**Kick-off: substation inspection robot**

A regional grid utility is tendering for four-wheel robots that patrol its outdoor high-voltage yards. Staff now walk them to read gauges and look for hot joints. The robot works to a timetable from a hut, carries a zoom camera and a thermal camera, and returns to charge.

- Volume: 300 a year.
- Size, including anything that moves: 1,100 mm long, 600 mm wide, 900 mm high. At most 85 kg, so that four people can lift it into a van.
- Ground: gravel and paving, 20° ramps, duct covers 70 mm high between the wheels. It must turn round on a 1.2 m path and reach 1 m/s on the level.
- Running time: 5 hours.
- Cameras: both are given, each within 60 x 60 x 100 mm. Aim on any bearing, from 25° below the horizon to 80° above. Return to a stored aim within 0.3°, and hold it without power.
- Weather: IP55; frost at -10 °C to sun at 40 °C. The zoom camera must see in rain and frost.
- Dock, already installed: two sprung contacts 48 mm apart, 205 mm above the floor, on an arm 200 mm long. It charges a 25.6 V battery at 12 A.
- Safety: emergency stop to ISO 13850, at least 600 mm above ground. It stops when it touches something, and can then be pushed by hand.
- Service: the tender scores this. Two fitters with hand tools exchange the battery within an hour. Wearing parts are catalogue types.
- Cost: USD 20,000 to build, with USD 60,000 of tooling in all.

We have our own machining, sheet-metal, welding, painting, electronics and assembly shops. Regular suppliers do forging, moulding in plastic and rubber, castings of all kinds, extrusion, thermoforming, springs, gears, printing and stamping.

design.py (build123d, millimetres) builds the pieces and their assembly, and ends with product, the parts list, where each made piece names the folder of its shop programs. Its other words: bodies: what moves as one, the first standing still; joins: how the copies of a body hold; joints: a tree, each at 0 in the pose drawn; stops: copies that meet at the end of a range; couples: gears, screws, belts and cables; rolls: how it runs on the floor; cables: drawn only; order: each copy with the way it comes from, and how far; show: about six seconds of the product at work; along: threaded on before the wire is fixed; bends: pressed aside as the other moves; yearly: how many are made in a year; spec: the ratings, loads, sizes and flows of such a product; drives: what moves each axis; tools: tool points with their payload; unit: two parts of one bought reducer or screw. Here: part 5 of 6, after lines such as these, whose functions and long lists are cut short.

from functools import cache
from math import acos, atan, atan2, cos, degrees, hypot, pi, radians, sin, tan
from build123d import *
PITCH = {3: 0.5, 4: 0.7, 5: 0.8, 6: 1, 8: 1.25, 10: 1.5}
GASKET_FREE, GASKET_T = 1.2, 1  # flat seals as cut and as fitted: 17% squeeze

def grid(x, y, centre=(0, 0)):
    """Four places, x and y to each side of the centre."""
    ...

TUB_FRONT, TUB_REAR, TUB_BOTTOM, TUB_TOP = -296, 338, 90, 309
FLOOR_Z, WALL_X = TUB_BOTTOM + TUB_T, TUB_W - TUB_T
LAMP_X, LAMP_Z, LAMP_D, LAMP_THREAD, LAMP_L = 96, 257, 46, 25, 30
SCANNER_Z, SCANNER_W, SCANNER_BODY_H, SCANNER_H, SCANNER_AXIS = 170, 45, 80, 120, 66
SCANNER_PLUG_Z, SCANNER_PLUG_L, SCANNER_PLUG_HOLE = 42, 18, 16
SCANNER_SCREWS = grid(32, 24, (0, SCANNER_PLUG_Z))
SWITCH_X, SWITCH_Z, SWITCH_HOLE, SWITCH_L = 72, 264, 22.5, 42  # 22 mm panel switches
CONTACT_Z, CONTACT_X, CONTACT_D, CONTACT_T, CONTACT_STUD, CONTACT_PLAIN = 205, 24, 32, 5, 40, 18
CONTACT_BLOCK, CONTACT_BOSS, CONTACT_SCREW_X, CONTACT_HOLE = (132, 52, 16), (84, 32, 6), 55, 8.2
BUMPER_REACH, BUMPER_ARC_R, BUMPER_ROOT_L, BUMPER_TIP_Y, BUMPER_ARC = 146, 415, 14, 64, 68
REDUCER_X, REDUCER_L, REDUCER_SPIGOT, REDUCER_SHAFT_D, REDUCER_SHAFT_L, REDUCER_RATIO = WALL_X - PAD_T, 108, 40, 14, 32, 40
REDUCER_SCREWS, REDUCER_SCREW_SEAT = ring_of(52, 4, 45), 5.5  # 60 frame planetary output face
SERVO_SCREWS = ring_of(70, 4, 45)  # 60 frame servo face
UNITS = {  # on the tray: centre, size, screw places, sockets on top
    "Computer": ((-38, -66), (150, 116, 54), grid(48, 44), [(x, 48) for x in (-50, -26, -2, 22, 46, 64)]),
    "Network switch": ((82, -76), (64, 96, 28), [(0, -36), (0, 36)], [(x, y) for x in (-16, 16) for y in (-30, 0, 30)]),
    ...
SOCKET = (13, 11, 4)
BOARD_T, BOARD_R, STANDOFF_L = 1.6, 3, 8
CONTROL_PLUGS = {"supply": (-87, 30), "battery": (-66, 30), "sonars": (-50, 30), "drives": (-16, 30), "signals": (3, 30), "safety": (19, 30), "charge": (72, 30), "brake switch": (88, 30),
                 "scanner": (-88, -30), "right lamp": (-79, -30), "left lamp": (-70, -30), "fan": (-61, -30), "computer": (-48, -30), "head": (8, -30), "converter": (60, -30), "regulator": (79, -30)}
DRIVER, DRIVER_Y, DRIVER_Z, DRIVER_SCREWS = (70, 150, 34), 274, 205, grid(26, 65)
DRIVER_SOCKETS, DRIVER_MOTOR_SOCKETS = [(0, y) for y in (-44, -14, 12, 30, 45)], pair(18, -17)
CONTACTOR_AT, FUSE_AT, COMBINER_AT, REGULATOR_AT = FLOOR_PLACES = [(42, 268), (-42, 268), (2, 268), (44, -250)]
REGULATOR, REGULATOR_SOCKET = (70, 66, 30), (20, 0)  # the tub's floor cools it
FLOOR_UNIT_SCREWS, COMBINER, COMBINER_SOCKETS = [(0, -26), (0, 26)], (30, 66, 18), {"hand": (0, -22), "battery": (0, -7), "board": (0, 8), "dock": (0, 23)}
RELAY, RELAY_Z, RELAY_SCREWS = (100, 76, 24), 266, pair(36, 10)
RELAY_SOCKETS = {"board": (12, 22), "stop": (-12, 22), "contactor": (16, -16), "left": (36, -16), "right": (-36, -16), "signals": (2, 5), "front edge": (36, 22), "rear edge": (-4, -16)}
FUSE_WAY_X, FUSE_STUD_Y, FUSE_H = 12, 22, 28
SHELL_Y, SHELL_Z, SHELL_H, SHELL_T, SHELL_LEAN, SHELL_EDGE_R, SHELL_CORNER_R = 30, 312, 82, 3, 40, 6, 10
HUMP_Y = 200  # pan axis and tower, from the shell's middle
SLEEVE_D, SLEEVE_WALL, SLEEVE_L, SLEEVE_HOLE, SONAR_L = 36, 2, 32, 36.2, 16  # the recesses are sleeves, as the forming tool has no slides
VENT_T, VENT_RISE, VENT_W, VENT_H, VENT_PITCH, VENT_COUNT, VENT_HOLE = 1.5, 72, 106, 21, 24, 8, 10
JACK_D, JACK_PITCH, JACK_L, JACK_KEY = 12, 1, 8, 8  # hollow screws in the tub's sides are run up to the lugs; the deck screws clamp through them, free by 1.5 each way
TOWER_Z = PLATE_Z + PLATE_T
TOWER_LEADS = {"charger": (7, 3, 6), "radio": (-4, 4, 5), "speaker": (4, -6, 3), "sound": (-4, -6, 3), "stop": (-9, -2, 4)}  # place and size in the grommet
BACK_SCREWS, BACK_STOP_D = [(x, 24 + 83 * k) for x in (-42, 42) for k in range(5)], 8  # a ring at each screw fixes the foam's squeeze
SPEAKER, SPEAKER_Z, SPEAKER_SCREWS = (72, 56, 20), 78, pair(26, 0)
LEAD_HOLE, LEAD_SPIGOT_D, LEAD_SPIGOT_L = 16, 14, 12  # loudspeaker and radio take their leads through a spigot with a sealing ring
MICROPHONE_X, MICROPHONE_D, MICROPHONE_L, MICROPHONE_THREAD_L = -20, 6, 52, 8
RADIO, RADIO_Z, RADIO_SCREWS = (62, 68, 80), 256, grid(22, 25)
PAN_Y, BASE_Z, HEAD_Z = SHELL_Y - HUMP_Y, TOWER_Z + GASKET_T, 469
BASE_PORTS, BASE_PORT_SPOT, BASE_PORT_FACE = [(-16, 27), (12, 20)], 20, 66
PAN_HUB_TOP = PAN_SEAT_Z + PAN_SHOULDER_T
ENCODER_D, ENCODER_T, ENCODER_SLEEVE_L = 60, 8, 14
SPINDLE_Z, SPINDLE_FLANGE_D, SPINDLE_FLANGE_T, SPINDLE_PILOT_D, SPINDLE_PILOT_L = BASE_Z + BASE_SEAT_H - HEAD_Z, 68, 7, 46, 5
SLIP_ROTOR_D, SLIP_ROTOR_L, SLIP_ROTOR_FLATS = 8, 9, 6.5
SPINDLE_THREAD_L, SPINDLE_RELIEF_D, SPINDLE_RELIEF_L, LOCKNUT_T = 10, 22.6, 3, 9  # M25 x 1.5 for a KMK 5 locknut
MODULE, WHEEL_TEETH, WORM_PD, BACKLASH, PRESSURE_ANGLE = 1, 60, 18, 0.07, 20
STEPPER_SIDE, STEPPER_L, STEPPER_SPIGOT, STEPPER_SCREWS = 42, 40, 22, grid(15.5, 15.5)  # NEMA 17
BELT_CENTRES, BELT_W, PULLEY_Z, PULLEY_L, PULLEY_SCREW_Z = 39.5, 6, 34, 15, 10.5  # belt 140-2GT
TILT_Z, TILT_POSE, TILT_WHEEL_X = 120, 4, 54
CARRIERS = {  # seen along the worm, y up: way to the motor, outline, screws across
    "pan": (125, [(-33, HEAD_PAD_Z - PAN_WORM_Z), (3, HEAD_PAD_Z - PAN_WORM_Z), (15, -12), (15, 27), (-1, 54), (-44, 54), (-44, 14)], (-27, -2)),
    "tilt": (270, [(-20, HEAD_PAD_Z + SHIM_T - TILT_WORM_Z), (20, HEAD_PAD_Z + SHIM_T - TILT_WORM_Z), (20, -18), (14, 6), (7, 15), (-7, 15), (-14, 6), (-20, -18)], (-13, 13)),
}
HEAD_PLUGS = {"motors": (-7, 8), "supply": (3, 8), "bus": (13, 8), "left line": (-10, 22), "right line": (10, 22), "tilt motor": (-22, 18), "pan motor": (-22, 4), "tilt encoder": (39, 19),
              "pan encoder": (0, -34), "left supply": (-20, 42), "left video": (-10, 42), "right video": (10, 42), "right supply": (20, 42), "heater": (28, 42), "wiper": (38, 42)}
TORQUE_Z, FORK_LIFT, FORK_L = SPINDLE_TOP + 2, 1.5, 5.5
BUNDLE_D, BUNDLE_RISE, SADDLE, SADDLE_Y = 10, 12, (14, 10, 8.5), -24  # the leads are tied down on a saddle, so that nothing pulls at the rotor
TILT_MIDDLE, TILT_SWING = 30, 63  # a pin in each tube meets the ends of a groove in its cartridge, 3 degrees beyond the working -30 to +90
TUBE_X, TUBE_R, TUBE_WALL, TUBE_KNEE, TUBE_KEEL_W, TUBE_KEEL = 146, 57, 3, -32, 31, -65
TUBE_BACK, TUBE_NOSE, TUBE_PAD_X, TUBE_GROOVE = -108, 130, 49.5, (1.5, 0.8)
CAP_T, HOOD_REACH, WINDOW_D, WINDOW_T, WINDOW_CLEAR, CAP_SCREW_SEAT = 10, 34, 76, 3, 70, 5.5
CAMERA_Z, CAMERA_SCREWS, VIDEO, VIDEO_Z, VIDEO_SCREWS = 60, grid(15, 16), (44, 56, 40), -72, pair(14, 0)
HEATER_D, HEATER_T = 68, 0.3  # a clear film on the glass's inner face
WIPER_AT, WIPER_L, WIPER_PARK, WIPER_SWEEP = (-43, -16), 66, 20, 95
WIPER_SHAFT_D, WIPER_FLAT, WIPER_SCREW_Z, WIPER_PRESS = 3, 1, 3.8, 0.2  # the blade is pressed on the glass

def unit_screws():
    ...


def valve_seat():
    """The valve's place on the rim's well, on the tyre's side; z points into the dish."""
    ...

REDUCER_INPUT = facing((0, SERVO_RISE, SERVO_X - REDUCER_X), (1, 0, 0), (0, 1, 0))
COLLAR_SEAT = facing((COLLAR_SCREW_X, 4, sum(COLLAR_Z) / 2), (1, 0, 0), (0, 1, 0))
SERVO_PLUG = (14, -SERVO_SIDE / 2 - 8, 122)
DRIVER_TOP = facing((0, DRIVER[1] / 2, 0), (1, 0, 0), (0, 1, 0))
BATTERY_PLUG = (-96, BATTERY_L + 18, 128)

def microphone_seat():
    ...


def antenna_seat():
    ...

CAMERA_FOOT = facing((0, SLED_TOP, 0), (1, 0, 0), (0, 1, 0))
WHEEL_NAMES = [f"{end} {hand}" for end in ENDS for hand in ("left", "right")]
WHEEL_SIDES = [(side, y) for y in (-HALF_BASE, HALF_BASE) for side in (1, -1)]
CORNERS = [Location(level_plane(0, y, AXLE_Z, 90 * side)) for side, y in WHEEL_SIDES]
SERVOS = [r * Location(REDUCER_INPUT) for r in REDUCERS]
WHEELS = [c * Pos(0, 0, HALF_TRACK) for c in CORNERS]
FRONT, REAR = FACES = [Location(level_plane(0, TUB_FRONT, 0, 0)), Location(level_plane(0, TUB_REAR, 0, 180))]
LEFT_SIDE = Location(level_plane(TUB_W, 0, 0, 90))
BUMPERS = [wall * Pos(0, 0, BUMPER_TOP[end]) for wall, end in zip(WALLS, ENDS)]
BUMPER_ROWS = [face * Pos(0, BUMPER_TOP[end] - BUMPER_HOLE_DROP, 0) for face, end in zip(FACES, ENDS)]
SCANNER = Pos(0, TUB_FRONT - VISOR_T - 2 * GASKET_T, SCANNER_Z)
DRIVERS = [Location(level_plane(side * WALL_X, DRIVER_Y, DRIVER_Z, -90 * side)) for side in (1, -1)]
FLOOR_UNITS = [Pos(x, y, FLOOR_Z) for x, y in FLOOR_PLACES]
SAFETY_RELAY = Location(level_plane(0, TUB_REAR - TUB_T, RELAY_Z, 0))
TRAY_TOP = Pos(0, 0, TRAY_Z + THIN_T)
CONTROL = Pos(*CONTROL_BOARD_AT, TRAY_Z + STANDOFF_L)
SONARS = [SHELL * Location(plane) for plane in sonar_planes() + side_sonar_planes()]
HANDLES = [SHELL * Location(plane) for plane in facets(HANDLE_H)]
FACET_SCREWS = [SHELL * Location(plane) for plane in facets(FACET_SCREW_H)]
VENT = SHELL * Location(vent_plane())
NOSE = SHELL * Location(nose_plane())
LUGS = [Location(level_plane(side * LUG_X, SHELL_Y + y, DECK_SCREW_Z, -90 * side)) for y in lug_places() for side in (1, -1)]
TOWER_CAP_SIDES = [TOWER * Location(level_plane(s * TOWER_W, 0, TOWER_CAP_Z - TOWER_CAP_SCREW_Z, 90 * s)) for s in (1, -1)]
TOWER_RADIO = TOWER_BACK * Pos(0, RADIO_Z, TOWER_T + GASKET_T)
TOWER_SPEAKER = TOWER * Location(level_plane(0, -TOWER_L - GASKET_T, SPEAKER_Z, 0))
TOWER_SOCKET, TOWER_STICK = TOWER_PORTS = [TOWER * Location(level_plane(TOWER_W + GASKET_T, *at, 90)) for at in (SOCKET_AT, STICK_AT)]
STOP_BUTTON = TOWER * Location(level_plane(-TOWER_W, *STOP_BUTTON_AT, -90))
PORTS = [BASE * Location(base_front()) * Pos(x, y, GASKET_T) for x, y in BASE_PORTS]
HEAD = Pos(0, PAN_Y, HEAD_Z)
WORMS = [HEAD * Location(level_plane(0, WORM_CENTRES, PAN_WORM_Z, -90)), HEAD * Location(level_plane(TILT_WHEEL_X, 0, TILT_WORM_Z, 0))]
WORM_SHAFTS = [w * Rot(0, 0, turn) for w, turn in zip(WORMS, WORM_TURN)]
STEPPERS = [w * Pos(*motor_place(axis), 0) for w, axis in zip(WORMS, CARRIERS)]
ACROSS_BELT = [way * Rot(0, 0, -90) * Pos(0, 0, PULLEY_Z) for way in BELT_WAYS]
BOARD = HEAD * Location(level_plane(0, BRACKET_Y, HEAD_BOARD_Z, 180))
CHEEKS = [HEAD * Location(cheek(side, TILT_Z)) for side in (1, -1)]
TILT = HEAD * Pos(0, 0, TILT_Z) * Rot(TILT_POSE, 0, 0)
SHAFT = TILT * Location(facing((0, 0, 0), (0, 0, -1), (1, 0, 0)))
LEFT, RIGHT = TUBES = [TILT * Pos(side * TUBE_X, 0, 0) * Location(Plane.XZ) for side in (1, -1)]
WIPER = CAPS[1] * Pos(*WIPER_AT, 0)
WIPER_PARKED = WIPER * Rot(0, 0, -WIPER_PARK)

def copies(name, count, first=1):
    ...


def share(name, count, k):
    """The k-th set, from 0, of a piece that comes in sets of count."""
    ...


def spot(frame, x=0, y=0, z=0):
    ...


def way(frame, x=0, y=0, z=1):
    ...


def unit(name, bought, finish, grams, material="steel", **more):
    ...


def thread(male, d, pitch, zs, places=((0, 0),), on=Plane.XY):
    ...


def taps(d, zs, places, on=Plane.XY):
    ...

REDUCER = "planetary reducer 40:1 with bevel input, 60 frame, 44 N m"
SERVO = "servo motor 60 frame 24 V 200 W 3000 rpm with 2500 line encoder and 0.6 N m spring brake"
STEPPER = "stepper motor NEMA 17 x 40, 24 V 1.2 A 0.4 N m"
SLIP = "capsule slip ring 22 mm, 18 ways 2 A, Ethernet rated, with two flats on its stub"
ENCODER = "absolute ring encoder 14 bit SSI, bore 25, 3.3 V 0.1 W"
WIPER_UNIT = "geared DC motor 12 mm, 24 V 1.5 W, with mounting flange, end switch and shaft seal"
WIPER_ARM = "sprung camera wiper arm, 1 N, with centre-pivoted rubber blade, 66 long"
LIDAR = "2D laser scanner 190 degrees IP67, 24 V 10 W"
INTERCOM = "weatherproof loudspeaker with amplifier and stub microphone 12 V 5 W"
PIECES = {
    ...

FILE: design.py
    **unit("Cable bush", "cable grommet for a 14 mm bore", "black rubber", 0.6, "rubber EPDM"), **unit("Cable tie", "cable tie 100 x 2.5", "black plastic", 0.3, "PA6"),
    **unit("Deck seal", "self-adhesive closed-cell foam wedge profile 6 x 6, 2 m", "black foam", 10, "foam"),
    **unit("Deck jack", "hollow set screw M12 x 1 x 8, 8 mm hexagon right through, with locking and sealing patch", "blackened steel", 3, "stainless steel", threads=thread(True, JACK_D, JACK_PITCH, (0, JACK_L))),
    **unit("Back stop", "spacer ring 4.3 x 8 x 2", "stainless steel", 0.6, "stainless steel"),
    **unit("Locknut", "self-locking bearing nut KMK 5, M25 x 1.5", "steel", 35, threads=thread(False, 25, 1.5, (0, LOCKNUT_T))),
    **unit("Tyre", "pneumatic tyre 300 x 90 for a 6 inch rim, with inner tube", "#1d1d1f rubber", 1150, "rubber NR"), **unit("Valve", "valve stem of the inner tube, 8 mm", "black rubber", 8, "rubber EPDM"),
    **unit("Reducer", REDUCER, "aluminium", 1470, threads=taps(5, (0, -12), REDUCER_SCREWS) + taps(5, (0, -12), SERVO_SCREWS, REDUCER_INPUT)),
    **unit("Reducer output", REDUCER, "steel", 130), **unit("Reducer input", REDUCER, "steel", 85, threads=taps(4, (-4.5, -15), [(0, 0)], COLLAR_SEAT)),
    **unit("Servo motor", SERVO, "black paint", 1285, "aluminium"), **unit("Servo rotor", SERVO, "steel", 115),
    **unit("Servo driver", "dual servo driver 24 V (18 to 36) 2 x 20 A peak, CAN, with inrush limiter, STO, quick-stop and direction limit inputs, and economised brake outputs with a release input",
           "black paint", 450, "aluminium", threads=taps(4, (0, 9), DRIVER_SCREWS)),
    **unit("Battery", "LiFePO4 battery 25.6 V 60 Ah with BMS protection and charge gauge on CAN, thermistor, fused charge input and flame-retardant case with two handles", "#2f4f7f plastic", 14500, "ABS V0"),
    **unit("Contactor", "DC contactor 100 A with mirror contact, suppressed coil 24 V 4 W", "black plastic", 350, "PBT-GF30 V0", threads=taps(4, (0, 9), FLOOR_UNIT_SCREWS)),
    **unit("Safety relay", "configurable safety relay 24 V 3 W with two-channel stop input, two 8.2 kOhm edge inputs with status outputs, monitored reset and force-guided 6 A contacts, "
           "two instant and three 0.5 s delayed", "#d8b21e plastic", 250, "PA6-GF30 V0", threads=taps(4, (0, 9), RELAY_SCREWS)),
    **unit("Charge combiner", "dual ideal diode module 30 V 2 x 15 A with a status output for each input", "black paint", 60, "aluminium", threads=taps(4, (0, 9), FLOOR_UNIT_SCREWS)),
    **unit("Fuse holder", "two-way fuse holder 32 V with MIDI fuse 60 A and blade fuse 15 A", "black plastic", 110, "PBT-GF30 V0", threads=taps(4, (0, 9), FLOOR_UNIT_SCREWS)),
    **unit("Main switch", "battery main switch 100 A 32 V, 22 mm", "black plastic", 90, "PA6-GF30 V0", threads=thread(True, 22, 1, (0, -14))),
    **unit("Stop button", "emergency stop switch 22 mm IP67, 2 NC, 24 V 3 A", "#c0281e plastic", 60, "PA6-GF30 V0", threads=thread(True, 22, 1, (0, -14))),
    **unit("Stop field", "self-adhesive yellow film ring 31 x 52 for outdoor use", "#f2c500 plastic", 0.5, "PET"),
    **unit("Brake switch", "key switch 22 mm IP67, 24 V 3 A", "black plastic", 60, "PA6-GF30 V0", threads=thread(True, 22, 1, (0, -14))),
    **unit("Switch nut", "panel nut M22 x 1", "black plastic", 4, "PA6-GF30", threads=thread(False, 22, 1, (0, 5))),
    **unit("Headlamp", "LED headlamp 24 V 3 W IP67, M25 body", "chrome", 70, "aluminium", threads=thread(True, LAMP_THREAD, 1.5, (0, -LAMP_L))),
    **unit("Lamp nut", "locknut M25 x 1.5", "black plastic", 6, "PA6-GF30", threads=thread(False, LAMP_THREAD, 1.5, (0, 6))),
    **unit("Safety edge", "safety edge switch 22 x 8 with 8.2 kOhm end resistor, 24 V", "#25262a rubber", 110, "rubber EPDM"),
    **unit("Scanner", LIDAR, "#c9c9c0 paint", 900, "aluminium", threads=taps(5, (0, 9), SCANNER_SCREWS, Plane.XZ)), **unit("Scanner hood", LIDAR, "black plastic", 200, "PC"),
    **unit("Sonar", "ultrasonic sensor 40 kHz IP67, RS-485, 24 V 0.2 W", "black plastic", 20, "PBT-GF30"),
    **unit("Computer", "fanless computer 12 V 25 W with RS-232, for 70 C ambient", "dark grey paint", 1100, "aluminium", threads=taps(4, (0, 9), UNITS["Computer"][2])),
    **unit("Network switch", "Ethernet switch 5 ports 12 V 4 W with booster and IEEE 802.3af PoE outputs", "#35507a paint", 250, threads=taps(4, (0, 9), UNITS["Network switch"][2])),
    **unit("Converter", "DC-DC converter 24 V (18 to 36) to 12 V 100 W", "aluminium", 200, "aluminium", threads=taps(4, (0, 9), UNITS["Converter"][2])),
    **unit("Regulator", "buck-boost DC-DC converter 24 V (18 to 36) to regulated 24 V 120 W", "aluminium", 270, "aluminium", threads=taps(4, (0, 9), FLOOR_UNIT_SCREWS)),
    **unit("Inertial unit", "inertial sensor 9 axes, 5 V 0.5 W", "#d0701e paint", 40, "aluminium", threads=taps(4, (0, 9), UNITS["Inertial unit"][2])),
    **unit("Fan", "axial fan 60 x 25 with guards and foot, 24 V 3 W, 60 m3/h", "black plastic", 80, "PBT-GF30 V0", threads=taps(4, (0, 9), UNITS["Fan"][2])),
    **unit("Loudspeaker", INTERCOM, "black plastic", 120, "ASA", threads=taps(4, (0, 9), SPEAKER_SCREWS) + taps(8, (0, -MICROPHONE_THREAD_L - 1), [(0, 0)], microphone_seat())),
    **unit("Microphone", INTERCOM, "nickel", 20, "brass", threads=thread(True, 8, PITCH[8], (0, -MICROPHONE_THREAD_L))),
    **unit("Radio", "wireless bridge 5.8 GHz IP67 with two antenna ports, IEEE 802.3af PoE, 8 W", "#b4b6ba paint", 380, "aluminium", threads=taps(4, (0, 9), RADIO_SCREWS) + thread(True, 16, 1.058, (10, 0), on=antenna_seat())),
    **unit("Antenna", "omnidirectional antenna 5.8 GHz with N plug", "black plastic", 130, "ASA", threads=thread(False, 16, 1.058, (0, 11))),
    **unit("Stick antenna", "stick antenna 5.8 GHz IP67 with right-angle M12 bulkhead foot", "black plastic", 25, "ASA", threads=thread(True, 12, 1.5, (0, -12))),
    **unit("Charge socket", "panel socket M12 for a hand charger, 30 V 12 A, with cap", "brass", 35, "brass", threads=thread(True, 12, 1.5, (0, -16))),
    **unit("Service socket", "panel socket M12 for service, with cap", "black plastic", 20, "PA6", threads=thread(True, 12, 1.5, (0, -10))),
    **unit("Breather", "pressure vent M12 x 1.5 IP68", "black plastic", 4, "PA6", threads=thread(True, 12, 1.5, (0, -8))),
    **unit("Slip ring", SLIP, "black plastic", 30, "PC"), **unit("Slip ring rotor", SLIP, "black plastic", 8, "PC"),
    **unit("Encoder", ENCODER, "black plastic", 30, "PBT-GF30"), **unit("Encoder rotor", ENCODER, "steel", 28),
    **unit("Stepper", STEPPER, "black paint", 270, threads=taps(3, (0, -5), STEPPER_SCREWS)), **unit("Stepper shaft", STEPPER, "steel", 9),
    **unit("Worm pulley", "timing pulley 2GT 40 teeth, bore 8", "aluminium", 14, "aluminium", threads=taps(3, (9, 4), [(0, PULLEY_SCREW_Z)], Plane.YZ)),
    **unit("Motor pulley", "timing pulley 2GT 20 teeth, bore 5", "aluminium", 6, "aluminium", threads=taps(3, (7.5, 2.5), [(0, PULLEY_SCREW_Z)], Plane.YZ)),
    **unit("Belt", "timing belt 140-2GT-6", "black rubber", 2, "rubber CR"),
    **unit("Thermal camera", "thermal camera 640 x 512 with motor focus, 24 V 3 W", "black paint", 380, "aluminium", threads=taps(3, (0, 6), CAMERA_SCREWS, CAMERA_FOOT)),
    **unit("Zoom camera", "block camera 1080p with 30x zoom, 24 V 4 W", "black paint", 270, "aluminium", threads=taps(3, (0, 6), CAMERA_SCREWS, CAMERA_FOOT)),
    **unit("Video encoder", "network video encoder 24 V 3 W", "aluminium", 130, "aluminium", threads=taps(3, (0, 9), VIDEO_SCREWS)),
    **unit("Germanium window", "germanium window 54 x 2, hard carbon coated", "#2a2f45 glass", 24, "glass"), **unit("Glass window", "coated glass window 76 x 3", "#2b3142 glass", 34, "glass"),
    **unit("Window heater", "clear ITO film heater 68 mm, 24 V 3 W, self-adhesive, with thermostat and thermal fuse", "#2b3142 glass", 1.5, "PET"),
    **unit("Wiper motor", WIPER_UNIT, "steel", 25), **unit("Wiper shaft", WIPER_UNIT, "steel", 2),
    **unit("Wiper arm", WIPER_ARM, "stainless steel", 2.5, "stainless steel", threads=taps(3, (4, WIPER_FLAT), [(0, WIPER_SCREW_Z)], Plane.YZ)), **unit("Wiper blade", WIPER_ARM, "black rubber", 0.3, "rubber EPDM"),
    **unit("Wiper rail", WIPER_ARM, "black plastic", 0.5, "acetal (POM)"),
}

AXES = list(CARRIERS)
BODIES = {
    "chassis": ["Tub pan-1"],
    **{f"{name} wheel": [f"{piece}-{k + 1}" for piece in ("Reducer output", "Reducer key", "Axle", "Axle sleeve", "Axle circlip", "Hub key", "Hub", "End washer", "Hub bolt", "Rim half", "Inner rim half", "Tyre", "Valve")]
       + share("Axle bearing inner", 2, k) + [copy for piece in ("Rim stud", "Rim nut", "Wheel bolt", "Wheel washer") for copy in share(piece, 5, k)] for k, name in enumerate(WHEEL_NAMES)},
    **{f"{name} rotor": [f"Servo rotor-{k + 1}", f"Reducer input-{k + 1}", f"Collar screw-{k + 1}"] for k, name in enumerate(WHEEL_NAMES)},
    "head": [copy for name, count in {
        "Pan housing": 1, "Slip ring rotor": 1, "Head bearing outer": 2, "Seal cap": 1, "Pan seal": 1, "Seal cap screw": 4, "Encoder": 2, "Encoder screw": 6, "Pan carrier": 1,
        "Tilt carrier": 1, "Carrier screw": 8, "Worm bearing outer": 4, "Stepper": 2, "Stepper screw": 8, "Belt": 2, "Board bracket": 1, "Bracket nut": 2, "Bracket screw": 2, "Head standoff": 6,
        "Head board": 1, "Head board screw": 6, "Head gasket": 1, "Dowel": 4, "Tilt housing": 1, "Head screw": 4, "Cartridge": 2, "Cartridge screw": 8, "Tilt seal": 2,
        "Cap O ring": 1, "Cartridge O ring": 2, "Mesh shim": 4, "Head washer": 10, "Gasket stop": 4, "Pan bearing outer": 2,
        "Torque tube": 1, "Torque tube washer": 2, "Torque tube screw": 2, "Cable tie": 1}.items() for copy in copies(name, count)],
    **{f"{axis} worm": [f"{piece}-{k + 1}" for piece in ("Worm", "Worm shaft", "Worm pin", "Worm clip", "Worm washer", "Worm nut", "Worm pulley")]
       + [f"Pulley screw-{2 * k + 1}", *share("Worm bearing inner", 2, k), *share("Worm spring", 2, k)] for k, axis in enumerate(AXES)},
    **{f"{axis} motor": [f"Stepper shaft-{k + 1}", f"Motor pulley-{k + 1}", f"Pulley screw-{2 * k + 2}"] for k, axis in enumerate(AXES)},
    "cameras": ["Worm wheel-2", "Encoder rotor-2", *copies("Head key", 3, 2), *copies("Cable bush", 2), *copies("Head bearing inner", 2)] + [copy for name, count in {
        "Tilt shaft": 1, "Tilt circlip": 3, "Wheel set screw": 1, "Tube block": 2, "Block set screw": 2, "Left tube": 1, "Right tube": 1, "Block screw": 8, "Cap gasket": 4, "Thermal cap": 1,
        "Zoom cap": 1, "Front cap screw": 8, "Rear cap": 2, "Rear cap screw": 8, "Lens ring": 1, "Germanium window": 1, "Glass window": 1, "Window heater": 1, "Sled": 2, "Thermal camera": 1,
        "Zoom camera": 1, "Video encoder": 2, "Sled screw": 12, "Wiper motor": 1, "Window bush": 1, "Block gasket": 2, "Block O ring": 2, "Block stop": 8, "Backup ring": 2, "Block circlip": 2,
        "Stop pin": 2, "Sled stud": 4, "Sled post": 4, "Keel washer": 4, "Keel screw": 4, "Wheel spring": 1, "Wheel spacer": 1, "Wiper O ring": 1,
        "Wiper motor screw": 2}.items() for copy in copies(name, count)],
    "wiper": ["Wiper shaft-1", "Wiper arm-1", "Wiper rail-1", "Wiper blade-1", "Wiper screw-1"],
}


def joined(how, these, to):
    """Each of these to its share of those."""
    to = [to] if isinstance(to, str) else to
    return [[a, to[k * len(to) // len(these)], how] for k, a in enumerate(these)]


END_WALLS, SLEEVES = ["Front wall-1", "Rear wall-1"], copies("Sonar sleeve", 10) + copies("Side sleeve", 4)
JOINS = [
    # TIG welds
    *joined("weld", END_WALLS + copies("Battery rail", 2) + ["Deck ring-1"], "Tub pan-1"), *joined("weld", END_WALLS, "Deck ring-1"),
    *joined("weld", copies("Bumper rail", 2), copies("Bumper plate", 2)), *joined("weld", copies("Gusset", 4), copies("Bumper plate", 2)), ["Tower foot-1", "Tower body-1", "weld"],
    ["Nose bracket-1", "Deck ring-1", "weld"], *joined("weld", copies("Deck lug", 8), copies("Bridge", 2)),
    # clinched nuts, studs and standoffs
    *joined("press", copies("Bumper nut", 8), END_WALLS), *joined("press", copies("Deck nut", 8), copies("Deck lug", 8)), *joined("press", copies("Facet nut", 4), copies("Bridge", 2)),
    *joined("press", copies("Back nut", len(BACK_SCREWS)), "Tower body-1"), *joined("press", copies("Bracket nut", 2) + copies("Head standoff", 6), "Board bracket-1"), *joined("press", copies("Tray standoff", 8), "Tray-1"),
    *joined("press", copies("Nose nut", 3), "Nose bracket-1"), *joined("press", copies("Rim stud", 20), copies("Rim half", 4)), *joined("press", copies("Sled stud", 4), copies("Sled", 2)),
    # seals, bearings, clips and pins
    *joined("press", copies("Axle seal", 4), copies("Bearing housing", 4)), ["Pan seal-1", "Seal cap-1", "press"], *joined("press", copies("Tilt seal", 2), copies("Cartridge", 2)),
    *joined("press", copies("Axle bearing inner", 8), copies("Axle", 4)), *joined("press", copies("Head bearing outer", 2), copies("Cartridge", 2)),
    *joined("press", copies("Worm bearing outer", 4), ["Pan carrier-1", "Tilt carrier-1"]), *joined("press", copies("Dowel", 4), "Pan housing-1"),
    *joined("press", copies("Pan bearing outer", 2), "Pan housing-1"), *joined("press", copies("Pan bearing inner", 2), "Spindle-1"), *joined("press", copies("Worm pin", 2), copies("Worm shaft", 2)),
    *joined("press", copies("Base dowel", 2), "Head plate-1"), ["Spindle dowel-1", "Pan base-1", "press"], *joined("press", copies("Stop pin", 2), ["Left tube-1", "Right tube-1"]),
    *joined("snap", copies("Axle circlip", 4), copies("Axle", 4)), *joined("snap", copies("Tilt circlip", 3) + copies("Block circlip", 2), "Tilt shaft-1"),
    *joined("snap", copies("Worm clip", 2), copies("Worm shaft", 2)),
    *joined("clamp", copies("Servo rotor", 4), copies("Reducer input", 4)), ["Cable tie-1", "Torque tube-1", "tie"], *joined("press", copies("Cable bush", 2), "Tilt shaft-1"),
    ["Window bush-1", "Tilt shaft-1", "press"], ["Tower grommet-1", "Tower plate-1", "press"],
    # the studs draw the split rim shut on the tyre; it is the air that presses the beads home and the stem into its hole
    *joined("clamp", copies("Rim half", 4), copies("Tyre", 4)), *joined("clamp", copies("Inner rim half", 4), copies("Tyre", 4)), *joined("snap", copies("Valve", 4), copies("Rim half", 4)),
    # sealant and adhesive
    *joined("glue", copies("Safety edge", 2), copies("Bumper rail", 2)), ["Deck seal-1", "Deck ring-1", "glue"], *joined("glue", copies("Battery pad", 2), "Tray-1"),
    *joined("glue", SLEEVES + ["Vent panel-1"] + copies("Vent membrane", VENT_COUNT), "Shell-1"), *joined("glue", copies("Sonar", 14), SLEEVES),
    *joined("glue", copies("Plate spacer", 8) + copies("Handle spacer", 8), "Shell-1"),
    ["Back gasket-1", "Tower body-1", "glue"], ["Stop field-1", "Tower body-1", "glue"],  # self-adhesive
    ["Encoder rotor-2", "Tilt shaft-1", "glue"],  # retaining compound
    ["Lens ring-1", "Thermal cap-1", "glue"], ["Germanium window-1", "Lens ring-1", "glue"], ["Glass window-1", "Zoom cap-1", "glue"], ["Window heater-1", "Glass window-1", "glue"],
]

UP, DOWN, AHEAD, BEHIND = [0, 0, 1], [0, 0, -1], [0, -1, 0], [0, 1, 0]


def put(what, come=None, travel=40, **more):
    return {"put": [what] if isinstance(what, str) else what, **({"from": come, "travel": travel} if come else {}), **more}


def moved(what, *moves):
    return put(what, path=[list(m) for m in moves])


def group(name, *steps):
    return {"group": name, "steps": list(steps)}


def back(direction, length=1):
    return [-length * v for v in direction]


def in_turn(come, *sets, travel=40):
    """Sets of copies that come the same way, one after the other."""
    return [put(what, come, travel) for what in sets]


def bearing(name, k):
    return [f"{name} outer-{k}", f"{name} inner-{k}"]


def drive_steps(k):
    n, out = k + 1, way(CORNERS[k])
    keyed = way(CORNERS[k], 1, 0, 0)
    return [
        group(f"drive {n}", put([f"Reducer-{n}", f"Reducer output-{n}", f"Reducer input-{n}"]), put([f"Servo motor-{n}", f"Servo rotor-{n}"], UP), put(share("Servo screw", 4, k), UP, 170),
              put(f"Collar screw-{n}", back(out)), put(f"Reducer key-{n}", keyed, 70), put(f"Axle pad-{n}", out), put(share("Reducer screw", 4, k), out)),
        moved(f"@drive {n}", back(out, 24), (0, 0, 260)), put(share("Pad screw", 2, k), out),
        group(f"axle {n}", put(f"Bearing housing-{n}"), put(bearing("Axle bearing", 2 * n), back(out), 50), put([f"Axle spacer-{n}", f"Axle sleeve-{n}"], back(out)),
              put(bearing("Axle bearing", 2 * n - 1), back(out)), put(f"Axle-{n}", out, 80), put(f"Axle circlip-{n}", back(out)), put(f"Axle seal-{n}", out),
              put(f"Housing O ring-{n}", back(out)), put(f"Hub key-{n}", keyed, 60)),
        put(f"@axle {n}", out, 80), *in_turn(out, share("Housing washer", 6, k), share("Housing screw", 6, k), travel=70)]


def wheel_steps(k):
    """Its own studs and nuts close the rim before the tyre is filled; the five bolts only hold the wheel on its hub."""
    n, out = k + 1, way(CORNERS[k])
    return [group(f"wheel {n}", put(f"Rim half-{n}"), put(share("Rim stud", 5, k), out), put(f"Valve-{n}", back(way(WHEELS[k] * Location(valve_seat())))),
                  *in_turn(back(out), f"Tyre-{n}", f"Inner rim half-{n}", share("Rim nut", 5, k), travel=100)),
            *in_turn(out, f"Hub-{n}", f"End washer-{n}", f"Hub bolt-{n}", f"@wheel {n}", share("Wheel washer", 5, k), share("Wheel bolt", 5, k), travel=100)]


def bumper_steps(k):
    n, out = k + 1, way(FACES[k])
    return [put(share("Bumper nut", 4, k), back(out)), *in_turn(out, f"Gland seal-{n}", f"Gland-{n}"), put(f"Gland nut-{n}", back(out)),
            group(f"bumper {n}", put(f"Bumper plate-{n}"), put(f"Bumper rail-{n}", DOWN, 60), put(share("Gusset", 2, k), DOWN, 60), put(f"Safety edge-{n}", out, 90)),
            put(f"@bumper {n}", out, 60), put(share("Bumper screw", 4, k), out, 60)]


def worm_steps(k):
    n, out, side = k + 1, way(WORMS[k]), way(WORMS[k], -1, 0, 0)
    return group(f"{AXES[k]} drive", put(f"{AXES[k].title()} carrier-1"), moved([f"Stepper-{n}", f"Stepper shaft-{n}"], back(out, 3), back(side, -70)), put(share("Stepper screw", 4, k), out),
                 group(f"worm {n}", put(f"Worm shaft-{n}"), put(f"Worm-{n}", out, 70), put(f"Worm pin-{n}", way(WORM_SHAFTS[k], 1, 0, 0))), put(f"@worm {n}", out, 90),
                 *in_turn(out, bearing("Worm bearing", 2 * n - 1), *share("Worm spring", 2, k), f"Worm clip-{n}"),
                 *in_turn(back(out), bearing("Worm bearing", 2 * n), f"Worm washer-{n}", f"Worm nut-{n}"),
                 put([f"Worm pulley-{n}", f"Motor pulley-{n}"], out), put(share("Pulley screw", 2, k), way(WORMS[k] * ACROSS_BELT[k], 1, 0, 0)),
                 put(f"Belt-{n}", in_place="wound"))  # the endless belt is slipped on with the motor slid in


def cartridge_steps(k):
    n, out = k + 1, way(CHEEKS[k])
    encoder = [put("Encoder-2", back(out)), put(share("Encoder screw", 3, 1), back(out))] * k
    return [group(f"cartridge {n}", put(f"Cartridge-{n}"), put(bearing("Head bearing", n), out), put(f"Cartridge O ring-{n}", back(out)), *encoder),
            put(f"@cartridge {n}", out, 70), put(share("Cartridge screw", 4, k), out),
            *in_turn(out, f"Tilt circlip-{n}", f"Tilt seal-{n}", f"Block circlip-{n}", f"Backup ring-{n}", f"Block O ring-{n}"),
            put(f"Head key-{n + 2}", way(SHAFT, 1, 0, 0), 30), put(f"Cable bush-{n}", out)]


def tube_steps(k):
    n, out, ahead, up = k + 1, way(CHEEKS[k]), way(TUBES[k]), way(TUBES[k], 0, 1, 0)
    face = [put("Lens ring-1", ahead, 50), put("Germanium window-1", ahead, 50)] if k == 0 else [
        put("Glass window-1", ahead, 50), *in_turn(back(ahead), "Window heater-1", "Wiper O ring-1", ["Wiper motor-1", "Wiper shaft-1"], copies("Wiper motor screw", 2), travel=60),
        put(["Wiper arm-1", "Wiper rail-1", "Wiper blade-1"], ahead, 50), put("Wiper screw-1", way(WIPER_PARKED, 1, 0, 0), 10)]
    return [group(f"tube {n}", put(("Left tube-1", "Right tube-1")[k]), group(f"block {n}", put(f"Tube block-{n}"), *in_turn(back(out), f"Block gasket-{n}", share("Block stop", 4, k))),
                  moved(f"@block {n}", back(out, -10), back(ahead, -180)), put(share("Block screw", 4, k), back(out)), put(f"Stop pin-{n}", back(out))),
            put(f"@tube {n}", out, 50), put(f"Block set screw-{n}", back(ahead), 120),
            group(f"camera {n}", put(f"Sled-{n}"), *in_turn(up, share("Sled stud", 2, k), [("Thermal camera-1", "Zoom camera-1")[k], f"Video encoder-{n}"]),
                  *in_turn(back(up), share("Sled screw", 6, k), share("Sled post", 2, k))),
            put(f"@camera {n}", ahead, 260), *in_turn(back(up), share("Keel washer", 2, k), share("Keel screw", 2, k)), put(f"Cap gasket-{2 * n - 1}", ahead), put(f"Cap gasket-{2 * n}", back(ahead)),
            group(f"cap {n}", put(("Thermal cap-1", "Zoom cap-1")[k]), *face), put(f"@cap {n}", ahead, 60), put(share("Front cap screw", 4, k), ahead, 60),
            put(f"Rear cap-{n}", back(ahead)), put(share("Rear cap screw", 4, k), back(ahead))]


def bridge_steps(k):
    n = k + 1
    lugs = [put(f"{piece}-{j + 1}", way(LUGS[j]), 20) for piece in ("Deck lug", "Deck nut") for j in range(4 * k, 4 * n)]
    return [group(f"bridge {n}", put(f"Bridge-{n}"), *lugs, *[put(f"Facet nut-{j + 1}", back(way(FACET_SCREWS[j]))) for j in (2 * k, 2 * k + 1)]), put(f"@bridge {n}", DOWN, 100)]


# The torque tube goes in once the pan mesh is set, its screws at 0.25 N m. The slip ring's leads are fed up it, and the rotor's flats enter its fork at the spindle's foot.
# The leads are tied down and plugged into the board in the open housing. The tilt housing is finished with both tubes, and their leads are plugged in before it is lowered.
HEAD_STEPS = group(
    "head", put("Pan housing-1"), put(bearing("Pan bearing", 2), DOWN, 60), put(bearing("Pan bearing", 1), DOWN),
    group("seal cap", put("Seal cap-1"), put("Pan seal-1", DOWN)), put("Cap O ring-1", DOWN), put("@seal cap", DOWN), put(copies("Seal cap screw", 4), DOWN), put("Spindle-1", DOWN, 100),
    put(["Encoder rotor-1", "Encoder-1"], UP, 60), put(copies("Encoder screw", 3), UP), moved("Head key-1", (0, 8, 0), (0, 0, 40)), put("Worm wheel-1", UP), put("Locknut-1", UP),
    worm_steps(0), moved("@pan drive", (0, 3, 0), (0, 0, 100)), worm_steps(1), *in_turn(UP, copies("Dowel", 2, 3), copies("Mesh shim", 4), travel=70), put("@tilt drive", UP, 100),
    *in_turn(DOWN, copies("Head washer", 10), copies("Carrier screw", 8)),
    put("Torque tube-1", UP, 130), *in_turn(UP, copies("Torque tube washer", 2), copies("Torque tube screw", 2)),
    *in_turn(DOWN, ["Slip ring-1", "Slip ring rotor-1"], copies("Slip ring screw", 3)), put("Cable tie-1", in_place="tied"),
    group("head board", put("Board bracket-1"), put(copies("Bracket nut", 2), UP, 100), put(copies("Head standoff", 6), AHEAD), put("Head board-1", BEHIND), put(copies("Head board screw", 6), BEHIND)),
    put("@head board", UP, 100), put(copies("Bracket screw", 2), DOWN), put(copies("Dowel", 2), UP), put("Head gasket-1", UP, 60), put(copies("Gasket stop", 4), UP),
    group("tilt housing", put("Tilt housing-1"), put("Worm wheel-2", DOWN, 110),
          group("tilt shaft", put("Tilt shaft-1"), *in_turn([1, 0, 0], "Tilt circlip-3", "Wheel spring-1", travel=90), put("Head key-2", way(SHAFT, 1, 0, 0)), put("Encoder rotor-2", [-1, 0, 0], 80)),
          put("@tilt shaft", [-1, 0, 0], 220), put("Window bush-1", way(SHAFT, 1, 0, 0), 70), put("Wheel spacer-1", [1, 0, 0], 70),
          *cartridge_steps(0), *cartridge_steps(1), put("Wheel set screw-1", way(SHAFT, 1, 0, 0), 60), *tube_steps(0), *tube_steps(1)),
    put("@tilt housing", UP, 130), put(copies("Head screw", 4), DOWN, 90),
    group("pan base", put("Head plate-1"),
          *in_turn(UP, copies("Base dowel", 2), "Base gasket-1", copies("Base stop", 4), "Pan base-1", copies("Base bolt", 4), "Spindle dowel-1", "Spindle O ring-1", travel=70),
          *in_turn(AHEAD, copies("Port seal", 2), ["Service socket-1", "Breather-1"]), put("Earth screw-1", [1, 0, 0])), put("@pan base", DOWN, 90),
    *in_turn(DOWN, copies("Spindle washer", 4), copies("Spindle screw", 4), travel=70))

TOWER_STEPS = group(
    "tower", put("Tower body-1"), put("Tower foot-1", DOWN), put(copies("Back nut", len(BACK_SCREWS)), AHEAD, 20),
    *in_turn(DOWN, "Tower plate-1", copies("Tower washer", 4), copies("Tower screw", 4), "Tower grommet-1"),
    *in_turn(AHEAD, ["Lead seal-1", *copies("Cover washer", 2, 3)], ["Loudspeaker-1", "Microphone-1"]), put(copies("Speaker screw", 2), BEHIND, 110),
    *in_turn([1, 0, 0], copies("Socket seal", 2), ["Charge socket-1", "Stick antenna-1"]), put(copies("Socket nut", 2), [-1, 0, 0], 30),
    *in_turn(way(STOP_BUTTON), "Stop field-1", "Switch seal-3", "Stop button-1", travel=60), put("Switch nut-3", back(way(STOP_BUTTON)), 50),
    group("radio", put("Tower back-1"), *in_turn(BEHIND, ["Lead seal-2", *copies("Cover washer", 4, 5)], "Radio-1"), put(copies("Radio screw", 4), AHEAD), put("Antenna-1", UP)),
    *in_turn(BEHIND, "Back gasket-1", copies("Back stop", len(BACK_SCREWS)), "@radio", copies("Back screw", len(BACK_SCREWS))), *in_turn(UP, "Roof gasket-1", "Tower cap-1"),
    *[step for k, side in enumerate(TOWER_CAP_SIDES) for step in in_turn(way(side), f"Cover washer-{k + 1}", f"Tower cap screw-{k + 1}")])

ORDER = [
    put("Tub pan-1"), put("Front wall-1", AHEAD), put("Rear wall-1", BEHIND), put(copies("Battery rail", 2), UP, 240), put("Deck ring-1", UP),
    group("nose bracket", put("Nose bracket-1"), moved(copies("Nose nut", 3), back(way(NOSE), 2), (0, 40, 0))), put("@nose bracket", UP),
    put(copies("Bond nut", 2), back(way(LEFT_SIDE))), *in_turn(way(LEFT_SIDE), copies("Bond washer", 2), copies("Bond screw", 2)), *bumper_steps(0), *bumper_steps(1),
    *in_turn(AHEAD, "Bracket gasket-1", share("Scanner stop", 4, 0), "Scanner bracket-1", "Scanner gasket-1", share("Scanner stop", 4, 1), ["Scanner-1", "Scanner hood-1"], travel=160),
    put(copies("Scanner screw", 4), BEHIND),
    *in_turn(AHEAD, copies("Lamp seal", 2), copies("Headlamp", 2)), put(copies("Lamp nut", 2), BEHIND),
    put(["Contactor-1", "Fuse holder-1", "Charge combiner-1", "Regulator-1"], UP, 240), *in_turn(DOWN, copies("Wall washer", 8), copies("Floor screw", 8)),
    group("contacts", put("Contact block-1"), put(copies("Charge contact", 2), BEHIND), *in_turn(AHEAD, copies("Contact washer", 2), copies("Contact nut", 2), copies("Contact nut", 2, 3), "Contact gasket-1", copies("Contact stop", 2))),
    put("@contacts", BEHIND), put(copies("Contact screw", 2), AHEAD),
    *in_turn(BEHIND, copies("Switch seal", 2), ["Brake switch-1", "Main switch-1"], travel=60), put(copies("Switch nut", 2), AHEAD, 50),
    moved("Safety relay-1", (0, -10, 0), (0, 0, 120)), *in_turn(BEHIND, copies("Wall washer", 2, 17), copies("Relay screw", 2)),
    *[step for k in (0, 1) for step in (moved(f"Servo driver-{k + 1}", back(way(DRIVERS[k]), -4), (0, 0, 200)),
                                         *in_turn(back(way(DRIVERS[k])), copies("Wall washer", 4, 9 + 4 * k), share("Driver screw", 4, k)))],
    *[step for k in range(4) for step in drive_steps(k)],
    put(copies("Tray post", 4), UP, 240), put(copies("Post washer", 4), DOWN), put(copies("Post screw", 4), DOWN), put("Battery-1", UP, 280),
    group("tray", put("Tray-1"), put(copies("Tray standoff", 8), DOWN), put([f"{name}-1" for name in UNITS], UP), put(copies("Unit screw", len(unit_screws())), DOWN),
          put("Control board-1", UP), put(copies("Control board screw", 8), UP), put(copies("Battery pad", 2), DOWN)),
    put("@tray", UP, 120), put(copies("Tray screw", 4), UP, 110), put("Deck seal-1", in_place="wound"),
    group("deck", put("Shell-1"), *[put(name, way(place), 60) for name, place in zip(SLEEVES, SONARS)], *[put(f"Sonar-{k + 1}", way(place), 70) for k, place in enumerate(SONARS)],
          put("Vent panel-1", way(VENT)), put(copies("Vent membrane", VENT_COUNT), back(way(VENT)), 20), *bridge_steps(0), *bridge_steps(1),
          *[step for k, place in enumerate(HANDLES) for step in (
              *in_turn(way(place), f"Facet washer-{k + 1}", f"Facet screw-{k + 1}", share("Handle spacer", 2, k), share("Handle washer", 2, k), f"Handle-{k + 1}"),
              put(share("Handle screw", 2, k), back(way(place))))],
          *in_turn(UP, copies("Plate spacer", 8), copies("Plate gasket", 2)), HEAD_STEPS, put("@head", UP, 60), TOWER_STEPS, put("@tower", UP, 60), put(copies("Plate screw", 8), DOWN, 100)),
    *[step for k in range(4) for step in wheel_steps(k)],
    put("@deck", UP, 120), *[put(copies(name, 8)[k::2], back(way(LUGS[k])), 120) for k in (0, 1) for name in ("Deck jack", "Deck washer", "Deck screw")],
    *in_turn(way(NOSE), copies("Nose washer", 3), copies("Nose screw", 3)),
]


def lead(d, colour, *corners, body="chassis", frame=Location()):
    """A cable through corners, which it rounds with a radius of three diameters; a corner may name another body first."""
    bodies = [c[0] if isinstance(c[0], str) else body for c in corners]
    points = [Vector(*spot(frame, *c[-3:])) for c in corners]
    ways = [(b - a).normalized() for a, b in zip(points, points[1:])]
    through = [(bodies[0], points[0], ways[0])]
    for on, p, before, after in zip(bodies[1:], points[1:], ways, ways[1:]):
        reach = max(3.1 * d * tan(radians(before.get_angle(after)) / 2), 1)
        through += [(on, p - before * reach, before), (on, p + after * reach, after)]
    through.append((bodies[-1], points[-1], ways[-1]))
    return {"d": d, "finish": f"{colour} rubber", "through": [[on, [round(v, 1) for v in p], [round(v, 3) for v in t]] for on, p, t in through]}


def socket(name, k):
    centre, size, _, plugs = UNITS[name]
    return spot(TRAY_TOP * Pos(*centre), *plugs[k], size[2] + SOCKET[2])


def plug(name):
    return spot(CONTROL, *CONTROL_PLUGS[name], BOARD_T)


def relay(name, out=24):
    """The corner before a socket of the safety relay, and the socket."""
    return [spot(SAFETY_RELAY, *RELAY_SOCKETS[name], RELAY[2] + SOCKET[2] + z) for z in (out, 0)]


def to_edge(k):
    """From a gland along the bumper's underside to its edge."""
    return [spot(BUMPER_ROWS[k], 0, 0, 40), spot(BUMPERS[k], 0, -105, -13), spot(BUMPERS[k], 0, -BUMPER_REACH, -13)]


def combiner(name, x=0):
    return spot(FLOOR_UNITS[2] * Pos(*COMBINER_SOCKETS[name]), x, 0, COMBINER[2] + SOCKET[2])


def rise(start, z):
    """A cable's start and the corner above it."""
    return [start, (*start[:2], z)]


def hoop(d, colour, start, z, end, *between):
    return lead(d, colour, *rise(start, z), *[(*p, z) for p in between], *rise(end, z)[::-1])


def battery(x, z):
    return [(BATTERY_PLUG[0] + x, BATTERY_PLUG[1], FLOOR_Z + BATTERY_PLUG[2] + z), (BATTERY_PLUG[0] + x, 226, FLOOR_Z + BATTERY_PLUG[2] + z)]


def driver(k, n, out=26):
    """The corner before a driver's socket, and the socket."""
    return [spot(DRIVERS[k], *DRIVER_SOCKETS[n], DRIVER[2] + SOCKET[2] + z) for z in (out, 0)]


def motor_lead(k):
    side, y = WHEEL_SIDES[k]
    start = spot(SERVOS[k], side * SERVO_PLUG[0], *SERVO_PLUG[1:])
    x, z = DRIVER_MOTOR_SOCKETS[(side > 0) == (y > 0)]
    end = spot(DRIVERS[side < 0] * Location(DRIVER_TOP), x, z, SOCKET[2])
    way_back = [(start[0], -135, start[2]), (end[0], -95, start[2]), (end[0], 160, start[2]), (end[0], 225, start[2] + 10), (*end[:2], start[2] + 10)]
    return lead(8, "orange", start, *(way_back if y < 0 else [(start[0], 212, start[2]), (*end[:2], start[2] - 12)]), end)


def in_tower(name, *zs):
    return [(TOWER_LEADS[name][0], SHELL_Y + HUMP_Y + TOWER_LEADS[name][1], z) for z in zs]


def sonar_plug(k, x):
    return [spot(SONARS[k], x, 0, -SLEEVE_L - z) for z in (6, 17)]


def head_plug(name, out):
    return [spot(HEAD.inverse() * BOARD, *HEAD_PLUGS[name], STANDOFF_L + BOARD_T + z) for z in (0, out)]


def head_lead(d, colour, *corners):
    return lead(d, colour, *corners, body="head", frame=HEAD)


def ring_lead(d, colour, name, x, y):
    """From the slip ring's rotor up the torque tube and over its saddle to a socket on the head board."""
    (end, before), top = head_plug(name, 14), TORQUE_Z + BUNDLE_RISE + y
    return head_lead(d, colour, (x, y, ROTOR_Z), (x, y, top), (x, SADDLE_Y - SADDLE[1], top), before, end)

def tube_lead(d, colour, name, at, *inside):
    """From the head board in a loose S to the tilt shaft's window, and along its bore into a tube. at is its x in the window, and its y and z in the bore."""
    (x, y, z), k = at, at[0] < 0
    local = lambda frame, *p: ("cameras", *spot(HEAD.inverse() * frame, *p))
    start, out = head_plug(name, 16)
    slack = [start, out, (*out[:2], LOOP_TOP), (out[0], LOOP_Y, LOOP_TOP), local(TILT, x, LOOP_Y, -LOOP_DROP), local(TILT, x, y, -LOOP_DROP)]
    return head_lead(d, colour, *slack, local(TILT, x, y, z), local(TILT, (1, -1)[k] * (TUBE_X - 14), y, z), *[local(TUBES[k], *p) for p in inside])


SONAR_CHAIN = [9, 8, 7, 6, 5, 13, 12, 4, 3, 2, 1, 0, 10, 11][::-1]
FUSE_STUDS = [(x, y, FLOOR_Z + FUSE_H) for x, y in grid(FUSE_WAY_X, FUSE_STUD_Y, FUSE_AT)]  # 60 A in and out, 15 A in and out
CONTACTOR_STUDS = [(CONTACTOR_AT[0], CONTACTOR_AT[1] + y, FLOOR_Z + 60) for y in (-10, 10)]
STUD_Y, SWITCH_Y = TUB_REAR + GASKET_T + CONTACT_BLOCK[2] - CONTACT_STUD, TUB_REAR + GASKET_T - SWITCH_L
LAMP_Y, SCANNER_PLUG_Y = TUB_FRONT - GASKET_T + LAMP_L, spot(SCANNER, 0, SCANNER_PLUG_L)[1]
ROTOR_Z = SPINDLE_Z - SPINDLE_PILOT_L + SLIP_ROTOR_L
LOOP_Y, LOOP_TOP, LOOP_DROP = -28, 148, 30  # the S is tied nowhere and rolls: 150 of lead from socket to window, of which the tilt's range takes 90 at most
SLIP_Z, VIDEO_FRONT = HEAD_Z + SPINDLE_Z - SPINDLE_PILOT_L - 30, VIDEO_Z + VIDEO[1] / 2

# Rails
#   25.6 V drives: battery, 60 A fuse, main switch, contactor, two dual drivers; 42 A rated, 74 A for seconds; 10 mm2 red and black.
#   25.6 V control (22 to 29.2): main switch, 15 A fuse, control board and its 10 A fuse; 6.8 A. It feeds only what takes 35 V or more, each by a fuse on the board:
#     regulator 5 A (3), converter 3.15 A (2.1), steppers' drivers 3.15 A (1.65).
#   24 V, held within 2% also on charge: regulator, 5 A, loaded with 2.9 at most. Fuses on the board: head 1.6 A (0.7), safety relay with contactor coil or brake release 2 A (0.3 or 1.2),
#     scanner 1 A (0.4), lamps and fan 1 A (0.4), sonars 0.5 A (0.12).
#   12 V: converter, 3.7 A; computer, loudspeaker and Ethernet switch, whose PoE port gives the radio 48 V, 0.2 A through its network lead.
#   3.3 V: one step-down converter on each board, 0.2 A; controllers, bus chips and the head's encoders.
#   Charge: dock contacts and hand socket each through a diode of the combiner to the battery's fused charge input, 12 A; neither can make the other live.
# Loads and inputs
#   Wheel motors with their encoders and brakes: one orange hybrid cable each to a channel of the driver on its side; CAN from the control board.
#   Stop button: both contacts to the safety relay. One instant contact cuts the steppers; the other carries only the drivers' quick-stop line, and starts their ramp within 20 ms.
#     The ramp takes 0.4 s at most; after 0.5 s the relay opens STO and contactor, and brakes and worms hold.
#     It stays off until the button is out, the contactor's mirror contact shows it open, and the operator's reset pulses the control board's relay.
#   Safety edges: each to an input of the safety relay, which watches its 8.2 kOhm resistor. A pressed edge, or a shorted or cut lead, stops the robot as the button does.
#     While an edge is pressed a reset lasts 3 s, and its status output bars that way at the drivers' limit input, so that the operator can back the robot off.
#   Brake switch: its key feeds the drivers' release input, also with the stop button in, so that the robot can be pushed; the controller reads it and does not drive.
#   Battery: charge, current and temperature on CAN. Combiner: tells the controller that the dock or the hand charger is live, and the robot does not drive off the latter.
#   Scanner: supply from the control board, Ethernet to the switch. Sonars: one RS-485 chain. Lamps and fan: control board. Computer: RS-232. Inertial unit: USB.
#   Slip ring: two ways each for the head's supply, the steppers' and their two returns, two for RS-485, eight for Ethernet. Steppers (1.2 A), encoders, wiper and heater: head board.
#   Cameras: each from its video encoder, which takes supply and Ethernet from the head board through the tilt shaft.
# Each lead in the head has a plug of its own (JST GH or two-way XH, under 10 across) that passes the bushes and the shaft's window
# The slip ring's leads pass the torque tube with their crimped contacts bare, and take their plugs' housings above it
# The leads end in lugs and keyed plugs and are tied to mounts along their way; those to the deck have 300 mm of slack to lift it
# The hand charger's two cores share one sheath up the tower, and the wiper's leads are twins, for its motor and end switch
CABLES = [
    lead(6.5, "red", *battery(0, 8), *rise(FUSE_STUDS[0], 180)[::-1]),
    lead(6.5, "red", *rise(FUSE_STUDS[1], 150), (-SWITCH_X + 4, 258, 215), (-SWITCH_X + 4, 258, SWITCH_Z - 6), (-SWITCH_X + 4, SWITCH_Y, SWITCH_Z - 6)),
    lead(6.5, "red", (-SWITCH_X + 4, SWITCH_Y, SWITCH_Z + 6), (-SWITCH_X + 4, 262, SWITCH_Z + 6), *rise(CONTACTOR_STUDS[0], 250)[::-1]),
    *[lead(6.5, "red", *rise(CONTACTOR_STUDS[1], DRIVER_Z + DRIVER_SOCKETS[1][1]), driver(k, 1)[1]) for k in (0, 1)],
    lead(6.5, "black", *battery(0, -8), (-72, 236, 161), *driver(1, 0, 24)),
    lead(6.5, "black", *driver(1, 0, 16)[::-1], (-56, 322, 161), (56, 322, 161), *driver(0, 0, 16)),
    *[motor_lead(k) for k in range(4)],
    hoop(4, "red", CONTACTOR_STUDS[0], 175, FUSE_STUDS[2]),
    lead(3, "red", *rise(FUSE_STUDS[3], 170), (-90, 230, 290), *rise(spot(CONTROL * Pos(*CONTROL_PLUGS["supply"]), -2, 0, BOARD_T), 290)[::-1]),
    lead(3, "black", battery(-8, 0)[0], (-104, 180, 221), (-96, 180, 284), *rise(spot(CONTROL * Pos(*CONTROL_PLUGS["supply"]), 2, 0, BOARD_T), 284)[::-1]),
    *[lead(4, colour, (s * CONTACT_X, STUD_Y, CONTACT_Z), (s * CONTACT_X, 295, CONTACT_Z), *rise(combiner("dock", 3 * s), 150)[::-1]) for colour, s in (("red", 1), ("black", -1))],
    lead(6, "grey", spot(TOWER_SOCKET, 0, 0, -16), spot(TOWER_SOCKET, 0, 0, -48), *in_tower("charger", 440, 205), *rise(combiner("hand"), 140)[::-1]),
    *[lead(4, colour, *rise(combiner("battery", x), z), (-88, 226, z), (-88, BATTERY_PLUG[1], z)) for colour, x, z in (("red", 3, 224), ("black", -3, 218))],
    lead(3, "grey", *rise(plug("charge"), 282), (90, 146, 282), (90, 228, 282), *rise(combiner("board"), 165)[::-1]),
    lead(3, "violet", battery(-8, 12)[0], (-104, 196, 233), (-98, 196, 298), (-88, 146, 298), *rise(plug("battery"), 298)[::-1]),
    lead(6, "violet", *rise(plug("drives"), 292), (-15, 219, 292), (-22, 250, 235), *driver(1, 3, 56)),
    lead(6, "violet", *driver(1, 2)[::-1], *driver(0, 2)),
    lead(5, "grey", *rise(plug("safety"), 288), (14, 145, 288), (14, 250, 288), *relay("board")),
    lead(4, "yellow", *[spot(STOP_BUTTON, 0, 0, GASKET_T - SWITCH_L - z) for z in (0, 16)], *in_tower("stop", TOWER_Z + RADIO_Z + 20, 288), *relay("stop")),
    lead(4, "grey", *relay("contactor")[::-1], *rise((CONTACTOR_AT[0] - 12, CONTACTOR_AT[1], FLOOR_Z + 50), 160)[::-1]),
    *[lead(4, "yellow", *relay(hand, 33)[::-1], driver(k, 4)[1]) for k, hand in enumerate(("left", "right"))],
    lead(4, "grey", *rise(plug("brake switch"), 292), (88, 235, 292), (SWITCH_X, 266, SWITCH_Z), (SWITCH_X, SWITCH_Y, SWITCH_Z)),
    lead(4, "grey", *rise(plug("signals"), 282), (0, 225, 282), (0, 250, 282), *relay("signals")),
    lead(5, "yellow", *relay("rear edge", 20)[::-1], (-4, 287, 222), (0, 310, 190), spot(BUMPER_ROWS[1], 0, 0, -28), *to_edge(1)),
    lead(5, "yellow", *relay("front edge")[::-1], (14, 246, 308), (14, 140, 308), (-24, 56, 326), (-28, -100, 326), (-8, -135, 326), (-8, -230, 326), (0, -245, 240), (0, -245, 127), *to_edge(0)),
    lead(6, "grey", *rise(plug("regulator"), 322), (82, -118, 322), (87, -148, 296), (87, -250, 296), *rise(spot(FLOOR_UNITS[3], *REGULATOR_SOCKET, REGULATOR[2] + SOCKET[2]), 170)[::-1]),
    *[lead(3, "grey", *rise(plug(name), 340), *across, (side * 112, -60, 340), (side * 112, -120, 340), (side * 108, -160, 300), (side * 108, -225, 300), (side * LAMP_X, -240, LAMP_Z),
           (side * LAMP_X, LAMP_Y, LAMP_Z)) for name, side, across in (("right lamp", -1, []), ("left lamp", 1, [(-50, 76, 340), (112, 76, 340)]))],
    lead(4, "grey", *rise(plug("scanner"), 333), (-102, 10, 333), (-102, -60, 322), (-102, -228, 322), (-3, -252, 250), (-3, -255, SCANNER_Z + SCANNER_PLUG_Z),
         (-3, SCANNER_PLUG_Y, SCANNER_Z + SCANNER_PLUG_Z)),
    lead(5, "green", *rise(socket("Network switch", 3), 312), (98, -228, 312), (8, -258, 270), (3, -262, SCANNER_Z + SCANNER_PLUG_Z), (3, SCANNER_PLUG_Y, SCANNER_Z + SCANNER_PLUG_Z)),
    hoop(5, "grey", plug("converter"), 305, socket("Converter", 0)),
    hoop(4, "grey", socket("Converter", 1), 334, socket("Computer", 5)),
    hoop(4, "grey", socket("Converter", 2), 308, socket("Network switch", 5)),
    hoop(5, "green", socket("Computer", 4), 342, socket("Network switch", 2)),
    hoop(3, "black", socket("Inertial unit", 0), 330, socket("Computer", 3)),
    hoop(3, "black", plug("computer"), 340, socket("Computer", 1)),
    hoop(3, "grey", plug("fan"), 346, socket("Fan", 0)),
    lead(5, "green", *rise(socket("Network switch", 4), 350), (-4, 130, 350), *in_tower("radio", 350, TOWER_Z + RADIO_Z), spot(TOWER_RADIO, 0, 0, -LEAD_SPIGOT_L)),
    lead(2, "black", spot(TOWER_STICK, 0, 0, -12), spot(TOWER_STICK, 0, 0, -30), spot(TOWER_RADIO, -3, 3, -26), spot(TOWER_RADIO, -3, 3, -LEAD_SPIGOT_L)),
    lead(3, "grey", *rise(socket("Converter", 3), 356), (4, 135, 356), *in_tower("speaker", 356, TOWER_Z + SPEAKER_Z), spot(TOWER_SPEAKER, 2, 0, -LEAD_SPIGOT_L)),
    lead(3, "black", *rise(socket("Computer", 2), 357), (-10, 135, 357), *in_tower("sound", 357, TOWER_Z + SPEAKER_Z), spot(TOWER_SPEAKER, -2, 0, -LEAD_SPIGOT_L)),
    lead(3, "black", *rise(plug("sonars"), 343), *sonar_plug(SONAR_CHAIN[0], -2)[::-1]),
    *[lead(3, "black", *sonar_plug(a, -2), *sonar_plug(b, 2)[::-1]) for a, b in zip(SONAR_CHAIN, SONAR_CHAIN[1:])],
    hoop(5, "grey", plug("head"), 350, (-5, PAN_Y, SLIP_Z)),
    *[hoop(5, "green", socket("Network switch", k), z, (x, PAN_Y + y, SLIP_Z), (x, -135)) for k, z, x, y in ((0, 340, 6, 3), (1, 350, 2, -5))],
    lead(3, "black", *rise(socket("Computer", 0), 358), (-16, -135, 358), (-16, PAN_Y - 22, 358), (-16, PAN_Y - 22, BASE_Z + BASE_PORTS[0][1] - 3), spot(PORTS[0], 0, 0, -10)),

    ring_lead(3, "grey", "motors", 2.6, -2), ring_lead(3, "grey", "supply", -0.3, -3), ring_lead(2, "violet", "bus", -3, -2),
    ring_lead(4, "green", "left line", 2.2, 2), ring_lead(4, "green", "right line", -2.2, 2),
    head_lead(3, "black", *head_plug("pan motor", 30), (24, 8, 96), (20, 40, 112), (8, 62, 112), (8, 62, spot(HEAD.inverse() * STEPPERS[0])[2] + STEPPER_SIDE / 2)),
    head_lead(3, "black", *head_plug("tilt motor", 24), (23, 8, 86), (23, 8, 58), (TILT_WHEEL_X - STEPPER_SIDE / 2, 8, 58)),
    head_lead(3, "black", *head_plug("pan encoder", 12), (0, -45, PAN_HUB_TOP + 4), (0, -ENCODER_D / 2, PAN_HUB_TOP + 4)),
    head_lead(3, "black", *head_plug("tilt encoder", 14), (-58, -48, TILT_Z), (-58, -ENCODER_D / 2, TILT_Z)),
    *[tube_lead(4, "green", f"{hand} video", (2.5 * s, 0, 3.2), (-6 * s, -4, -25), (-6 * s, -4, VIDEO_FRONT)) for hand, s in (("left", 1), ("right", -1))],
    *[tube_lead(3, "grey", f"{hand} supply", (6 * s, -2.6, 0), (0, 4, -25), (0, 4, VIDEO_FRONT)) for hand, s in (("left", 1), ("right", -1))],
    tube_lead(3, "grey", "heater", (-9, 2.6, 0), (2 - HEATER_D / 2, 0, 20), (2 - HEATER_D / 2, 0, TUBE_NOSE + GASKET_T + CAP_T - WINDOW_T - HEATER_T)),
    *[tube_lead(2, colour, "wiper", (-12, 1.1 * s, -3.2), (WIPER_AT[0] + 2 * s, WIPER_AT[1], 20), (WIPER_AT[0] + 2 * s, WIPER_AT[1], TUBE_NOSE + GASKET_T - 40))
      for colour, s in (("red", 1), ("black", -1))],
    *[lead(3, "black", (0, -14, VIDEO_FRONT), (0, -14, CAMERA_Z - back_z), body="cameras", frame=tube) for tube, back_z in zip(TUBES, (24, 26))],
]

TILT_RANGE = [TILT_POSE + TILT_MIDDLE - TILT_SWING, TILT_POSE + TILT_MIDDLE + TILT_SWING]
product = {
    "name": "Substation inspection robot",
    "yearly": 300,
    "pieces": PIECES,
    "bodies": BODIES,
    "joins": JOINS,
    "joints": [
        *[{"name": f"{name} wheel", "type": "hinge", "on": "chassis", "moves": f"{name} wheel", "at": spot(w), "axis": [1, 0, 0]} for name, w in zip(WHEEL_NAMES, WHEELS)],
        *[{"name": f"{name} rotor", "type": "hinge", "on": "chassis", "moves": f"{name} rotor", "at": spot(s), "axis": UP} for name, s in zip(WHEEL_NAMES, SERVOS)],
        {"name": "pan", "type": "hinge", "on": "chassis", "moves": "head", "at": spot(HEAD), "axis": UP},
        {"name": "tilt", "type": "hinge", "on": "head", "moves": "cameras", "at": spot(TILT), "axis": [-1, 0, 0], "range": TILT_RANGE},
        *[{"name": f"{axis} {part}", "type": "hinge", "on": "head", "moves": f"{axis} {part}", "at": spot(f), "axis": way(f)}
          for axis, w, m in zip(AXES, WORMS, STEPPERS) for part, f in (("worm", w), ("motor", m))],
        {"name": "wiper", "type": "hinge", "on": "cameras", "moves": "wiper", "at": spot(WIPER), "axis": back(way(WIPER)), "range": [0, WIPER_SWEEP]},
    ],
    "stops": [{"joint": "tilt", "at": end, "between": ["Stop pin-1", "Cartridge-1"]} for end in TILT_RANGE],
    "couples": [
        *[{"follows": f"{name} rotor", "drive": f"{name} wheel", "ratio": REDUCER_RATIO * side, "between": [f"Reducer input-{k + 1}", f"Reducer output-{k + 1}"], "unit": True}
          for k, (name, (side, _)) in enumerate(zip(WHEEL_NAMES, WHEEL_SIDES))],
        *[{"follows": f"{axis} worm", "drive": axis, "ratio": sign * WHEEL_TEETH, "between": [f"Worm-{k + 1}", f"Worm wheel-{k + 1}"]} for k, (axis, sign) in enumerate(zip(AXES, (1, -1)))],
        *[{"follows": f"{axis} motor", "drive": f"{axis} worm", "between": [f"Motor pulley-{k + 1}", f"Worm pulley-{k + 1}"], "belt": f"Belt-{k + 1}"} for k, axis in enumerate(AXES)],
    ],
